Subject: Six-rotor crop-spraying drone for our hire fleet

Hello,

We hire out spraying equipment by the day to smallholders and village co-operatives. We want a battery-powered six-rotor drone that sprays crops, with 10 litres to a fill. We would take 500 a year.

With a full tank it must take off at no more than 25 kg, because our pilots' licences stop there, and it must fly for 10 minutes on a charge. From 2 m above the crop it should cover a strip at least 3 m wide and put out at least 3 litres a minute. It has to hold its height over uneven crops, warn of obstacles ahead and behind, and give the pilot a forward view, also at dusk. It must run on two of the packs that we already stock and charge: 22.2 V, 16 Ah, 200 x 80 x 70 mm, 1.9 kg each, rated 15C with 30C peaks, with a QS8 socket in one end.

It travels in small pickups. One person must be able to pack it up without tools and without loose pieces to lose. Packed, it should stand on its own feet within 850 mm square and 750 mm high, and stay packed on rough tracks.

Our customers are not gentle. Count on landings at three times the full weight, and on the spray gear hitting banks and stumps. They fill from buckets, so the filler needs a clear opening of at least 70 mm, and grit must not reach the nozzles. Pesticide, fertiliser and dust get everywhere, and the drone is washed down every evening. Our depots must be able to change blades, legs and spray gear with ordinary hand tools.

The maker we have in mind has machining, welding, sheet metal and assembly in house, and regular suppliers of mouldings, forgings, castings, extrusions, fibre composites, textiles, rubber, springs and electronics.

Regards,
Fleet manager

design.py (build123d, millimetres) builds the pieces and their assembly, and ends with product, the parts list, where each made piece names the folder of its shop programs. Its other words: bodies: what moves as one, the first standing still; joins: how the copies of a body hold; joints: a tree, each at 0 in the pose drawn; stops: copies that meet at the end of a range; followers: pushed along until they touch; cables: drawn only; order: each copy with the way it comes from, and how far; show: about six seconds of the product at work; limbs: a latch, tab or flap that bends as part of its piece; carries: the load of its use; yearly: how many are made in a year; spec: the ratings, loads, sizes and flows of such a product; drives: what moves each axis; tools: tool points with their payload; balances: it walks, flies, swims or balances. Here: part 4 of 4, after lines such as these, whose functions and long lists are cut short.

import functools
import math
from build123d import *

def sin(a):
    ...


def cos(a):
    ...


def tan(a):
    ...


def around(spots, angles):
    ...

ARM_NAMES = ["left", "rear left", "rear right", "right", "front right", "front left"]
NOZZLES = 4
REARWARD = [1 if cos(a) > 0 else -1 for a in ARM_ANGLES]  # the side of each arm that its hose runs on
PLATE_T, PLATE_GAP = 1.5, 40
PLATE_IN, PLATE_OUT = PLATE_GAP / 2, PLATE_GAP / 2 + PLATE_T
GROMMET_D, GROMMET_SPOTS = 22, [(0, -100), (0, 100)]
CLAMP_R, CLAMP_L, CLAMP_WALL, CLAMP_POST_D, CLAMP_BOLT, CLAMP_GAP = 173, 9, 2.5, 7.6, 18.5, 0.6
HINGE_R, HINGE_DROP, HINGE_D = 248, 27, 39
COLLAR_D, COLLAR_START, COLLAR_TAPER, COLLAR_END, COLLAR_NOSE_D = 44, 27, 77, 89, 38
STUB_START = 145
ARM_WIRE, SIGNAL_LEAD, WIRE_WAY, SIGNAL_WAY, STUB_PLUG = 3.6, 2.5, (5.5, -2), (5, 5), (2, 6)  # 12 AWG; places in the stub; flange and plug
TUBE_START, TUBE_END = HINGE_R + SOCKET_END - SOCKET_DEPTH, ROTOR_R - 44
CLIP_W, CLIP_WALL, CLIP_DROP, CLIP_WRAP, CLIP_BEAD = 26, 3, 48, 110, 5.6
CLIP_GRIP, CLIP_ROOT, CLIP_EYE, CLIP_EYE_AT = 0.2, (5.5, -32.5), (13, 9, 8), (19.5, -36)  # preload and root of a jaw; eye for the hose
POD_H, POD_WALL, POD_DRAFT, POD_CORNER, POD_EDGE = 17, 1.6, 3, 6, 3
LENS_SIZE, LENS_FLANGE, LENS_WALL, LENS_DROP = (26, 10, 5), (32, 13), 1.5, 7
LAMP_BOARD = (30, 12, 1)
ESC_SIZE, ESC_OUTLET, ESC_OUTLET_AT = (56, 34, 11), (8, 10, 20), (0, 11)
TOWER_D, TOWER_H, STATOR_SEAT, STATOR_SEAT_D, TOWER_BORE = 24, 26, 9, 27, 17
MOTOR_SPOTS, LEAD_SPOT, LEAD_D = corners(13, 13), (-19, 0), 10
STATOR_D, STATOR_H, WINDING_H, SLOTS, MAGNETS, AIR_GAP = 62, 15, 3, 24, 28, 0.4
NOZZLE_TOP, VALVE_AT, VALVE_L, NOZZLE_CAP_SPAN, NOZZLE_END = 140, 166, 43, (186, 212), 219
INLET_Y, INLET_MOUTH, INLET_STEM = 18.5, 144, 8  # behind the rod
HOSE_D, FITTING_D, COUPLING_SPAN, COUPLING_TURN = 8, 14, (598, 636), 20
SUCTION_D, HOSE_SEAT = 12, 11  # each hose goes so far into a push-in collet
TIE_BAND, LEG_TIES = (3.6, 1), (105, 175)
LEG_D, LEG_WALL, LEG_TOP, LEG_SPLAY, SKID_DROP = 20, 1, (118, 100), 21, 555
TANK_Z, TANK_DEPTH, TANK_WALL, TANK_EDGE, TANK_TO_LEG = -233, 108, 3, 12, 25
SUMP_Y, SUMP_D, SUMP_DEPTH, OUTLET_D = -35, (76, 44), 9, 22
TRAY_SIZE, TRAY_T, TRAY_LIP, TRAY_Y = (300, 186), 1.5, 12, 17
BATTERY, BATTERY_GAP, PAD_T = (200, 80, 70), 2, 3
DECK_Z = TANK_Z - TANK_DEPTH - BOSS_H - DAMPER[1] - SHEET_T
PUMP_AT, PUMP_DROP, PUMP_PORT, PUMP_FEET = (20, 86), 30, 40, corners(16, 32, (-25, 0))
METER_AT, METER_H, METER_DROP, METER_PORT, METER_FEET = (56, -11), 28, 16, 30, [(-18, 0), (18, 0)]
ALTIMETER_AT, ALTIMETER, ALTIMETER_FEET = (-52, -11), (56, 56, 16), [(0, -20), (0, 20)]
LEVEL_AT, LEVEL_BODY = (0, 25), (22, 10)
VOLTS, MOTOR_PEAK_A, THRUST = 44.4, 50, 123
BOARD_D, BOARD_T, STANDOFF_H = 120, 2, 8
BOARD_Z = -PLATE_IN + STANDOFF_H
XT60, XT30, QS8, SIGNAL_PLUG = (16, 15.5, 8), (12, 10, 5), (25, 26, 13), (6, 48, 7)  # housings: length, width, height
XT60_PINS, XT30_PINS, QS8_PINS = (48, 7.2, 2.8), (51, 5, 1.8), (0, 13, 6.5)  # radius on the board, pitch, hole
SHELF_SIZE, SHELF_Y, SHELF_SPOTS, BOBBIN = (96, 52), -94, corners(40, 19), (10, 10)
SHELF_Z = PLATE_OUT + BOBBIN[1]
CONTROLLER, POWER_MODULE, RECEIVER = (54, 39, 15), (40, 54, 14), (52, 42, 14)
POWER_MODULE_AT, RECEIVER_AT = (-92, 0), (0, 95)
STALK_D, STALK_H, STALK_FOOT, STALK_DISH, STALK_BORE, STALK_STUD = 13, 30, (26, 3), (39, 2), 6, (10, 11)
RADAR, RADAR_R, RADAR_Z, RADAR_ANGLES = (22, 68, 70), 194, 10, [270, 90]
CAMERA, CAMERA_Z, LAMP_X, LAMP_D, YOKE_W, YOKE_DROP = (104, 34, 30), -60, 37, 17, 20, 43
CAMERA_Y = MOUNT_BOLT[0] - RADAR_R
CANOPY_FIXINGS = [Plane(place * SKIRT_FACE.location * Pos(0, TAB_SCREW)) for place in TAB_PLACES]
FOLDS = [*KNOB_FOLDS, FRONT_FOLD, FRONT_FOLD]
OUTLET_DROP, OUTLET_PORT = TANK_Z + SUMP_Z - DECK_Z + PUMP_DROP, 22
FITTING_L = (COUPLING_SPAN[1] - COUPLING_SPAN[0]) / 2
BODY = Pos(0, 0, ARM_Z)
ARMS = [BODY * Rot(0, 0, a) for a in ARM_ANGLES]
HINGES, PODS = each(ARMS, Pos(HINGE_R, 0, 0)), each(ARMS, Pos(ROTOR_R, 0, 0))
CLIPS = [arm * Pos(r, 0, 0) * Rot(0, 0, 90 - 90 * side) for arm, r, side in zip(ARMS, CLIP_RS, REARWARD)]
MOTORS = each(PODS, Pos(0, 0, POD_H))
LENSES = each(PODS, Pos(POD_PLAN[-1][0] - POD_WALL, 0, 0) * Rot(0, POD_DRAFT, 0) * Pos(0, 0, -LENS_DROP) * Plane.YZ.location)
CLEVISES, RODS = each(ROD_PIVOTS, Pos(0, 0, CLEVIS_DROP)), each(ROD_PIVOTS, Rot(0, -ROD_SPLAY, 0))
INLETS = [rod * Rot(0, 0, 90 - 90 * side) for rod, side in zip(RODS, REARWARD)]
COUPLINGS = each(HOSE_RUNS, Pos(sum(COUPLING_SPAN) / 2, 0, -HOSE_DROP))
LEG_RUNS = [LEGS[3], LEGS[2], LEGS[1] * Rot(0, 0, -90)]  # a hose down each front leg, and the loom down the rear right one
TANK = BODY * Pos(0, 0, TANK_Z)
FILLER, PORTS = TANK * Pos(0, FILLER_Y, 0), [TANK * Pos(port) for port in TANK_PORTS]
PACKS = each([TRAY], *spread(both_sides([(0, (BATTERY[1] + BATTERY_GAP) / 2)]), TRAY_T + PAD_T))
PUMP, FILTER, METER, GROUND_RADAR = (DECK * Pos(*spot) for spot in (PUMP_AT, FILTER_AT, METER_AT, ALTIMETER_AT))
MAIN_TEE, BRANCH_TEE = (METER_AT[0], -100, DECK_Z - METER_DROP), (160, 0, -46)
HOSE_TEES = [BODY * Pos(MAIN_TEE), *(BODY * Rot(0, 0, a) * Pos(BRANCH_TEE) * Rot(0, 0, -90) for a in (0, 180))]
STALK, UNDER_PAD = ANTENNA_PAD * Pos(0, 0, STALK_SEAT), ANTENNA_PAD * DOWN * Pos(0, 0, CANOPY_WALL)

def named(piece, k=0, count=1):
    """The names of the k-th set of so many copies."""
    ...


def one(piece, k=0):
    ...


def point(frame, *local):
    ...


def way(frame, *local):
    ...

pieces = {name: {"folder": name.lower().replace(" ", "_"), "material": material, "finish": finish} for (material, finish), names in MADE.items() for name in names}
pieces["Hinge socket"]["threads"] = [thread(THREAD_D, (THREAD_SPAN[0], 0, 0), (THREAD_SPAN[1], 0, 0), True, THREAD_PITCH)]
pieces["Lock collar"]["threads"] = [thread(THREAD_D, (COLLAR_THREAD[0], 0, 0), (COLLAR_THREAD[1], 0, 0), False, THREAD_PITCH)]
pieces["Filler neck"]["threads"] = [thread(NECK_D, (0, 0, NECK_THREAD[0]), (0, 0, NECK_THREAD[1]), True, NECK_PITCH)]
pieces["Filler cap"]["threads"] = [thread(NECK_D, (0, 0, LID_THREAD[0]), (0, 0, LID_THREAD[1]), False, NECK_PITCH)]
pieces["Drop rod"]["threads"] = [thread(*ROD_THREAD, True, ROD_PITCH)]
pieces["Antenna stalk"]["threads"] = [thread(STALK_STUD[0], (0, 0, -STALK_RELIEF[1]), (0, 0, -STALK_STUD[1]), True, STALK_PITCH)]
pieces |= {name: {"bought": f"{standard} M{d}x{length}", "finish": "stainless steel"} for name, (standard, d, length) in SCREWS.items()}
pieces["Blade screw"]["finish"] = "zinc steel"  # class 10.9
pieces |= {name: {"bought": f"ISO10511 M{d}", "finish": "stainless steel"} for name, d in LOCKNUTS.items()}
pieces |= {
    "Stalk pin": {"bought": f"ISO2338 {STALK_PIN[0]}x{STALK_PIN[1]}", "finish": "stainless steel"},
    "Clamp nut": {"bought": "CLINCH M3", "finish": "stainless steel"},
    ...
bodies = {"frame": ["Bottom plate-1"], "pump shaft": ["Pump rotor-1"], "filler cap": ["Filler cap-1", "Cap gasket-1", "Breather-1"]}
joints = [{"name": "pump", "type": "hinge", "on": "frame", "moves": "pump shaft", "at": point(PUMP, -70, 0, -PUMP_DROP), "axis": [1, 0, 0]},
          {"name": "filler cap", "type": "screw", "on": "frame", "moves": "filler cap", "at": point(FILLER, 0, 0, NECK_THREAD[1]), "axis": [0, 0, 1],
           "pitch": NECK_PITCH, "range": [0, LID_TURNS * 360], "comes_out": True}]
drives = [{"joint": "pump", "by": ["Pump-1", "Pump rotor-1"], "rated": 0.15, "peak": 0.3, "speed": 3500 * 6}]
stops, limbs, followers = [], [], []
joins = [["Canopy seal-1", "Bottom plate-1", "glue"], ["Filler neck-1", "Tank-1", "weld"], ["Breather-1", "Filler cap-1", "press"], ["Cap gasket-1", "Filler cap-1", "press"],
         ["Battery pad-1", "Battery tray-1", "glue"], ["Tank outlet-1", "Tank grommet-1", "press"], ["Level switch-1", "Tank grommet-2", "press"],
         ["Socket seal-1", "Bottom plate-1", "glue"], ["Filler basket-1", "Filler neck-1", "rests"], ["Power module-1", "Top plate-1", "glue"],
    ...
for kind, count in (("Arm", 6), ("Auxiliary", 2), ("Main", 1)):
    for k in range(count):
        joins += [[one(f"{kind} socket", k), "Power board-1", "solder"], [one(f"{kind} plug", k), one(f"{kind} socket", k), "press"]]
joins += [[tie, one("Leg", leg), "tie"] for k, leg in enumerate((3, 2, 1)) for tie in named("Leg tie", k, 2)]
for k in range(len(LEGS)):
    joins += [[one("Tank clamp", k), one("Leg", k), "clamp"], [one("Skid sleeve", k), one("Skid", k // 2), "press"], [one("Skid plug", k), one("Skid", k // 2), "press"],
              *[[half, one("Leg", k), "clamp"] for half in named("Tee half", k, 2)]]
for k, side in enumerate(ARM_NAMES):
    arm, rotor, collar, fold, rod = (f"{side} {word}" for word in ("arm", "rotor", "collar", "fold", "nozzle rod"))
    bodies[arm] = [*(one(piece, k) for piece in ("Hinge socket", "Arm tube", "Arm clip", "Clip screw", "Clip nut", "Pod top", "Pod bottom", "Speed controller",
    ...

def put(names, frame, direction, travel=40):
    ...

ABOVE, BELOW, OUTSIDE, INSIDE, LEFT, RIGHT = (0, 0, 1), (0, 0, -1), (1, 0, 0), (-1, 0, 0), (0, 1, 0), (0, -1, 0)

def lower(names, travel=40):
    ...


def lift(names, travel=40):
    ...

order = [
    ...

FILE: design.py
    lower("@canopy", 100), *[put(one(piece, k), face.location, ABOVE) for k, face in enumerate(CANOPY_FIXINGS) for piece in ("Canopy washer", "Canopy screw")],
    lower("@cap", 30),
    *[step for k, side in enumerate(ARM_NAMES) for step in (lower(f"@{side} propeller", 60), lower(named("Hub screw", k, 4), 60))],
    {"put": named("Battery", 0, 2), "path": [[0, 0, TRAY_LIP], [0, 400, 0]]}, {"put": named("Battery strap", 0, 2), "in_place": "threaded"},
    put(named("Battery plug", 0, 2), BODY, OUTSIDE, 300), lift("Main plug-1"),
]


# ---------------------------------------------------------------- cables and hoses
# Supply: two 6S 16 Ah packs in series, 44.4 V; 79 A in hover, 300 A peak, fused at 400 A; 8 AWG leads to the anti-spark main plug, which is the isolator.
# The two main leads are bound together from the packs to the plug, so that their fields cancel at the compass.
# 44.4 V, 50 A peak each: power board, XT60, two 12 AWG wires in each arm, speed controller (80 A), three 12 AWG phase leads, motor.
# 44.4 V, 2 A: power board, 5 A fuse, XT30, twin lead down the rear right leg, pump with its own driver.
# 44.4 V, 1 A: power board, 5 A fuse, XT30, twin lead, power module. It gives 5 V 3 A and 12 V 2 A to the flight controller.
# 5 V, 40 mA: each speed controller feeds its lamp board by a twin lead.
# By another it reads the thermistor in its motor's winding, and it reports the temperature over its signal lead.
# The flight controller feeds and reads, each by one multicore lead: receiver, satellite receiver, two obstacle radars, terrain radar, camera,
# flow meter and level switch. It commands each speed controller and the pump by a signal lead.
# The motors have no brakes or encoders, and there is no stop button: the pilot disarms by radio and pulls the main plug.
# The amber cables are PU hoses, 12 x 8 to the pump and 8 x 5 after it: filter, flow meter, tees, couplings, nozzles. Each end is pushed home in a collet.
# The two grommets in the bottom plate are closed round their leads with silicone
# The plugs of sensor, signal and phase leads and the sleeves round the main leads and the wires in each hinge aren't drawn
RED, DARK, PALE, AMBER = "#d2333f rubber", "black rubber", "white plastic", "#b08a48 plastic"
MAIN_WIRE, TWIN_LEAD, LAMP_LEAD = 6.5, 3.5, 1.6
COIL_START, COIL_R, COIL_STEP, COIL_TURNS = 360, 12, 15, 3


def run(d, finish, *stretches):
    """A cable through corner points, each corner rounded; a stretch is a body, a frame and points in that frame."""
    owners, spots = zip(*[(body, Vector(point(frame, *p))) for body, frame, points in stretches for p in points])
    legs = [b - a for a, b in zip(spots, spots[1:])]
    turns = [0, *(tan(a.get_angle(b) / 2) for a, b in zip(legs, legs[1:])), 0]
    room = [0.96 * leg.length / (a + b + 1e-6) for leg, a, b in zip(legs, turns, turns[1:])]
    through = [(owners[0], spots[0], legs[0])]
    for k in range(1, len(legs)):
        setback = turns[k] * min(8 * d, room[k - 1], room[k])
        through.append((owners[k], spots[k] - legs[k - 1].normalized() * setback, legs[k - 1]))
        if setback > 0.5:
            through.append((owners[k], spots[k] + legs[k].normalized() * setback, legs[k]))
    through.append((owners[-1], spots[-1], legs[-1]))
    return {"d": d, "finish": finish, "through": [[body, point(Pos(), *spot), way(Pos(), *leg)] for body, spot, leg in through]}


def fixed(*points):
    return "frame", BODY, points


def from_controller(x):
    """Out of the flight controller and down the well."""
    z = SHELF_Z + PLATE_T + CONTROLLER[2] / 2
    return (x, SHELF_Y + CONTROLLER[1] / 2 + SIGNAL_PLUG[0], z), (x, -42, z), (x, -42, 12)


def abreast(points, u, v):
    """The way of one lead in a bundle whose middle starts upright and follows these corners."""
    spots, offset = [Vector(p) for p in points], Vector(u, v, 0)
    legs = [(b - a).normalized() for a, b in zip(spots, spots[1:])]
    lead = [spots[0] + offset]
    for spot, before, after in zip(spots[1:], legs, legs[1:] + legs[-1:]):
        offset -= before * (offset.dot(before + after) / before.dot(before + after))
        lead.append(spot + offset)
    return [tuple(spot) for spot in lead]


def down_leg(frame):
    return [point(BODY.inverse() * frame, (LEG_D + HOSE_D) / 2, 0, -down) for down in (LEG_TIES[0] - 25, LEG_TIES[1] + 20)]


LOOM = [(-2.5, GROMMET_SPOTS[1][1], -PLATE_IN), (-2.5, GROMMET_SPOTS[1][1], -44), (-112, 124, -66), *down_leg(LEG_RUNS[2]), (-204, 120, -250), (-216, 120, -296), (-116, 104, DECK_Z - 10)]
LOOM_PLACES = around([(2.7, 0)], (-90, -30, 30, 90))


def to_pump_deck(n, *end):
    """A signal lead through the rear grommet, down the rear right leg and under the tank."""
    lead = abreast(LOOM, *LOOM_PLACES[n])
    return run(SIGNAL_LEAD, DARK, fixed(*from_controller((-8, -4, 3, 5.5)[n]), (*lead[0][:2], 4 + 3 * n), *lead[1:], *end))


def to_radar(side):
    hole_y, y = side * GROMMET_SPOTS[1][1], side * (RADAR_R + RADAR[0] / 2 + 2)
    return run(SIGNAL_LEAD, DARK, fixed(*from_controller(10 + side * 2), (4, hole_y, 12), (4, hole_y, -38), (70, y - side * 60, -38), (70, y + side * 8, -32),
                                        (52, y, RADAR_Z + 4), (RADAR[1] / 2, y, RADAR_Z + 4)))


def along_arm(k):
    """A hose from the hinge, through the clip's eye, to the coupling."""
    arm = f"{ARM_NAMES[k]} arm"
    return ((arm, HINGES[k], [(COLLAR_END + 20, 0, -COLLAR_D / 2 - HOSE_D)]), (arm, CLIPS[k], [(REARWARD[k] * x, *CLIP_EYE_AT) for x in (-CLIP_W, CLIP_W)]),
            (arm, COUPLINGS[k], [(-FITTING_L - 20, 0, 0), (-HOME, 0, 0)]))


def coil(start):
    """A lead's loose coil in the arm tube. It holds 60 of slack, of which the fold draws 38 through the hinge."""
    return [(COIL_START + n * COIL_STEP, COIL_R * cos(start + 90 * n), COIL_R * sin(start + 90 * n)) for n in range(4 * COIL_TURNS + 1)]


def to_nozzle(k):
    """The hose hangs free from coupling to inlet, and falls into a loop under the pod when the rod is folded."""
    arm, rod, side = f"{ARM_NAMES[k]} arm", f"{ARM_NAMES[k]} nozzle rod", REARWARD[k]
    marks = [*[(arm, COUPLINGS[k], (x, 0, 0), OUTSIDE) for x in (HOME, FITTING_L)], (arm, PODS[k], (-12, side * 19, -56), (6, side, -8)),
             *[(rod, INLETS[k], (0, INLET_Y, -INLET_MOUTH - depth), BELOW) for depth in (0, HOSE_SEAT)]]
    return {"d": HOSE_D, "finish": AMBER, "through": [[body, point(frame, *spot), way(frame, *heading)] for body, frame, spot, heading in marks]}


PLUG_Z, PLUG_R, AUX_R, MAIN_Z = BOARD_Z + BOARD_T + 3, BOARD_D / 2 + XT60[0], BOARD_D / 2 + XT30[0], BOARD_Z - 2 * QS8[0]
HOME, PUMP_HOME, METER_HOME = (mouth - HOSE_SEAT for mouth in (FITTING_L, PUMP_PORT, METER_PORT))
ESC_END, LOOP_X, PUMP_Z = ESC_SIZE[0] / 2, BATTERY[0] / 2 + QS8[0] + 24, DECK_Z - PUMP_DROP
POLE = QS8_PINS[1] / 2
PLUS, MINUS = ([(x, y, BATTERY[2] / 2) for x in (LOOP_X, BATTERY[0] / 2 + QS8[0], (BATTERY[0] - QS8[0]) / 2)] for y in (POLE, -POLE))
MAIN_BEND_Z, MAIN_WAY, MINUS_BESIDE = -92, [(100, 138, -88), (156, 138, -100), (186, 140, -196)], (-5, 7, -8)
PUMP_LEAD = abreast(LOOM, -2.2, 0)
PHASE_LOOP = [(*LEAD_SPOT, POD_H + STATOR_SEAT - WINDING_H), (*LEAD_SPOT, POD_H - POD_WALL), (*LEAD_SPOT, 0),
              (38, -23, 0), (38, ESC_OUTLET_AT[1], 0), (ESC_OUTLET[0] / 2, ESC_OUTLET_AT[1], 0)]  # slack to open the pod
# The thermistor's lead shares the phase leads' grommet, then loops above them to the top of the speed controller
SENSOR_LOOP = [*[(LEAD_SPOT[0] - 1.55, 2.68, z) for z in (POD_H + STATOR_SEAT - WINDING_H, POD_H - POD_WALL, 7)],
               (LEAD_SPOT[0] - 1.55, 18, 7), (20, 18, 7), (20, 0, 7), (20, 0, POD_WALL - POD_H + ESC_SIZE[2])]
cables = [
    run(MAIN_WIRE, RED, fixed((POLE, 0, MAIN_Z), (POLE, 0, MAIN_BEND_Z), *MAIN_WAY), ("frame", PACKS[1], PLUS)),
    run(MAIN_WIRE, DARK, fixed((-POLE, 0, MAIN_Z), (-POLE, 0, MAIN_BEND_Z + MINUS_BESIDE[2])), ("frame", BODY * Pos(MINUS_BESIDE), MAIN_WAY),
        ("frame", PACKS[1] * Pos(0, 0, MINUS_BESIDE[2]), PLUS[:1]), ("frame", PACKS[0], [(LOOP_X + 2 * MAIN_WIRE, -POLE, BATTERY[2] / 2), *MINUS[1:]])),
    run(MAIN_WIRE, DARK, ("frame", PACKS[0], PLUS[::-1]), ("frame", PACKS[1], MINUS)),
    run(TWIN_LEAD, DARK, fixed((0, AUX_R, PLUG_Z), (*PUMP_LEAD[0][:2], PLUG_Z), *PUMP_LEAD[1:]), ("frame", PUMP, [(-114, -8, -PUMP_DROP), (-100, -8, -PUMP_DROP)])),
    run(TWIN_LEAD, RED, fixed((0, -AUX_R, PLUG_Z), (0, -88, PLUG_Z), (-44, -88, 4), (-44, 0, 6), (-44, 0, 32), (POWER_MODULE_AT[0] + POWER_MODULE[0] / 2, 0, 32))),
    run(SIGNAL_LEAD, RED, fixed((POWER_MODULE_AT[0], -POWER_MODULE[1] / 2, 30), (POWER_MODULE_AT[0], -60, 30), (-55, SHELF_Y, 40), (-CONTROLLER[0] / 2, SHELF_Y, 40))),
    run(SIGNAL_LEAD, PALE, fixed(*from_controller(0)[:2], (0, 55, 30), (0, RECEIVER_AT[1] - RECEIVER[1] / 2, 30))),
    run(SIGNAL_LEAD, DARK, fixed((CONTROLLER[0] / 2, SHELF_Y, 40), (60, SHELF_Y, 40), (80, -10, 34), (120, -10, 30)), ("frame", STALK, [(0, 0, -26), (0, 0, -STALK_STUD[1]), (0, 0, STALK_H)])),
    run(SIGNAL_LEAD, DARK, fixed(*from_controller(-11), (-4, -102, 12), (-4, -102, CAMERA_Z), (-4, CAMERA_Y + CAMERA[1] / 2, CAMERA_Z))),
    to_radar(-1), to_radar(1),
    to_pump_deck(3, (-96, PUMP_AT[1] + 12, PUMP_Z + 8), (PUMP_AT[0] - 100, PUMP_AT[1] + 12, PUMP_Z + 8)),
    to_pump_deck(0, (-108, ALTIMETER_AT[1], DECK_Z - 8), (ALTIMETER_AT[0] - ALTIMETER[0] / 2, ALTIMETER_AT[1], DECK_Z - 8)),
    to_pump_deck(1, (-104, LEVEL_AT[1], TANK_Z - TANK_DEPTH - 6), (-LEVEL_BODY[0] / 2, LEVEL_AT[1], TANK_Z - TANK_DEPTH - 6)),
    to_pump_deck(2, (-104, 28, DECK_Z - 14), (0, 28, DECK_Z - 14), (20, METER_AT[1], DECK_Z - 14), (METER_AT[0] - 14, METER_AT[1], DECK_Z - 14)),
    run(SUCTION_D, AMBER, fixed(*[(0, SUMP_Y + OUTLET_PORT + y, PUMP_Z) for y in (-HOSE_SEAT, 15)]), ("frame", PUMP, [(0, -PUMP_PORT - 15, -PUMP_DROP), (0, -PUMP_HOME, -PUMP_DROP)])),
    run(HOSE_D, AMBER, ("frame", PUMP, [(0, PUMP_HOME, -PUMP_DROP), (0, PUMP_PORT + 28, -PUMP_DROP)]), ("frame", FILTER, [(0, METER_PORT + 36, -METER_DROP), (0, METER_HOME, -METER_DROP)])),
    run(HOSE_D, AMBER, ("frame", FILTER, [(0, -METER_HOME, -METER_DROP), (0, -METER_PORT - 10, -METER_DROP)]),
        ("frame", METER, [(0, METER_PORT + 10, -METER_DROP), (0, METER_HOME, -METER_DROP)])),
    run(HOSE_D, AMBER, ("frame", METER, [(0, -METER_HOME, -METER_DROP)]), ("frame", HOSE_TEES[0], [(0, HOME, 0)])),
]
for side, flank, rear, leg in ((1, 0, 1, LEG_RUNS[0]), (-1, 3, 2, LEG_RUNS[1])):
    x, z = side * BRANCH_TEE[0], BRANCH_TEE[2]
    cables += [
        run(HOSE_D, AMBER, ("frame", HOSE_TEES[0], [(side * HOME, 0, 0), (side * (FITTING_L + 32), 0, 0)]),
            fixed((side * 146, -164, -330), (side * 216, -128, -296), (side * 215, -121, -246), *down_leg(leg)[::-1], (x, -70, z), (x, -HOME, z))),
        run(HOSE_D, AMBER, fixed((x + side * HOME, 0, z), (side * (HINGE_R - 30), 0, z)), *along_arm(flank)),
        run(HOSE_D, AMBER, fixed((x, HOME, z), (x, 120, z)), ("frame", HINGES[rear], [(-30, 0, z)]), *along_arm(rear))]
for k, side in enumerate(ARM_NAMES):
    arm, z = f"{side} arm", WIRE_WAY[1]
    for hand, colour in ((-1, RED), (1, DARK)):
        pin, y = hand * XT60_PINS[1] / 2, hand * WIRE_WAY[0]
        inboard = [(PLUG_R, pin, PLUG_Z), (PLUG_R + 10, pin, PLUG_Z), (PLUG_R + 32, 5 * y, z), (STUB_START - 16, y, z), (HINGE_R - 10, y, z)]
        cables.append(run(ARM_WIRE, colour, ("frame", ARMS[k], inboard), (arm, ARMS[k], [(TUBE_START, y, z), *coil(270 + 60 * hand)]),
                          (arm, PODS[k], [(-70, y, z), (-45, y, -7), (-ESC_END, y, -7)])))
    cables.append(run(SIGNAL_LEAD, PALE, fixed(*from_controller((19, 16, -16, -19, -22, 22)[k])),
                      ("frame", ARMS[k], [(PLUG_R + 5, 0, 12), (PLUG_R + 32, 26, 12), (STUB_START - 10, *SIGNAL_WAY), (CLAMP_R, *SIGNAL_WAY), (HINGE_R - 10, 0, z)]),
                      (arm, ARMS[k], [(TUBE_START, 0, z), *coil(90)]), (arm, PODS[k], [(-80, 0, 5), (-45, 0, -7), (-ESC_END, 0, -7)])))
    cables += [run(ARM_WIRE, DARK, (arm, PODS[k], abreast(PHASE_LOOP, u, v))) for u, v in around([(-2.1, 0)], (0, 120, 240))]
    cables.append(run(LAMP_LEAD, PALE, (arm, PODS[k], SENSOR_LOOP)))
    cables.append(run(LAMP_LEAD, RED, (arm, PODS[k], [(ESC_END, 0, -LENS_DROP)]), (arm, LENSES[k], [(0, 0, -LENS_WALL - LAMP_BOARD[2])])))
    if k < NOZZLES:
        cables.append(to_nozzle(k))

SPIN = {f"{side} rotor": 4 * 360 * (-1) ** k for k, side in enumerate(ARM_NAMES)}
product = {
    "name": "Six-rotor crop spraying drone, 10 litres",
    "yearly": 500,
    "pieces": pieces, "bodies": bodies, "joins": joins, "joints": joints, "stops": stops, "drives": drives, "order": order,
    "limbs": limbs, "followers": followers, "cables": cables,
    "balances": True,
    "tools": [{"on": "Tank-1", "at": point(TANK, 0, SUMP_Y, -TANK_DEPTH / 2), "payload_kg": 10}],
    "carries": [{"on": ["Tank-1"], "newtons": 100}],
    "show": [{"light": True, "seconds": 0.5}, {"move": {**SPIN, "pump": 4 * 360}, "seconds": 3, "steady": True},
             {"move": {name: SPIN.get(name, 0) + value for joint in joints for name, value in joint.get("after", {}).items()}, "seconds": 1.5},
             {"move": {f"{side} fold": end for side, end in zip(ARM_NAMES, FOLDS)}, "seconds": 1.5}],
    # The mass is the budget, the 25 kg take-off limit less 10 litres, and the pieces exceed it by 1.4 kg; the watts are those planned for a hover at full load
    "spec": {"grams": 15000, "volts": VOLTS, "watts": 3200, "run_hours": 0.17,
             "flows": [{"of": "water", "bar": 0, "in": point(FILLER, 0, 0, -10), "out": point(PORTS[0], 0, OUTLET_PORT - 2, -OUTLET_DROP), "bore": 1},
                       {"of": "water", "bar": 3, "in": point(INLETS[0], 0, INLET_Y, -INLET_MOUTH - 2), "out": point(RODS[0], 0, 0, 3.5 - NOZZLE_END), "bore": 1}],
             "loads": [{"on": one("Pod top", k), "newtons": THRUST, "way": [0, 0, 1], "at": point(motor, 0, 0, 0)} for k, motor in enumerate(MOTORS)]},
}
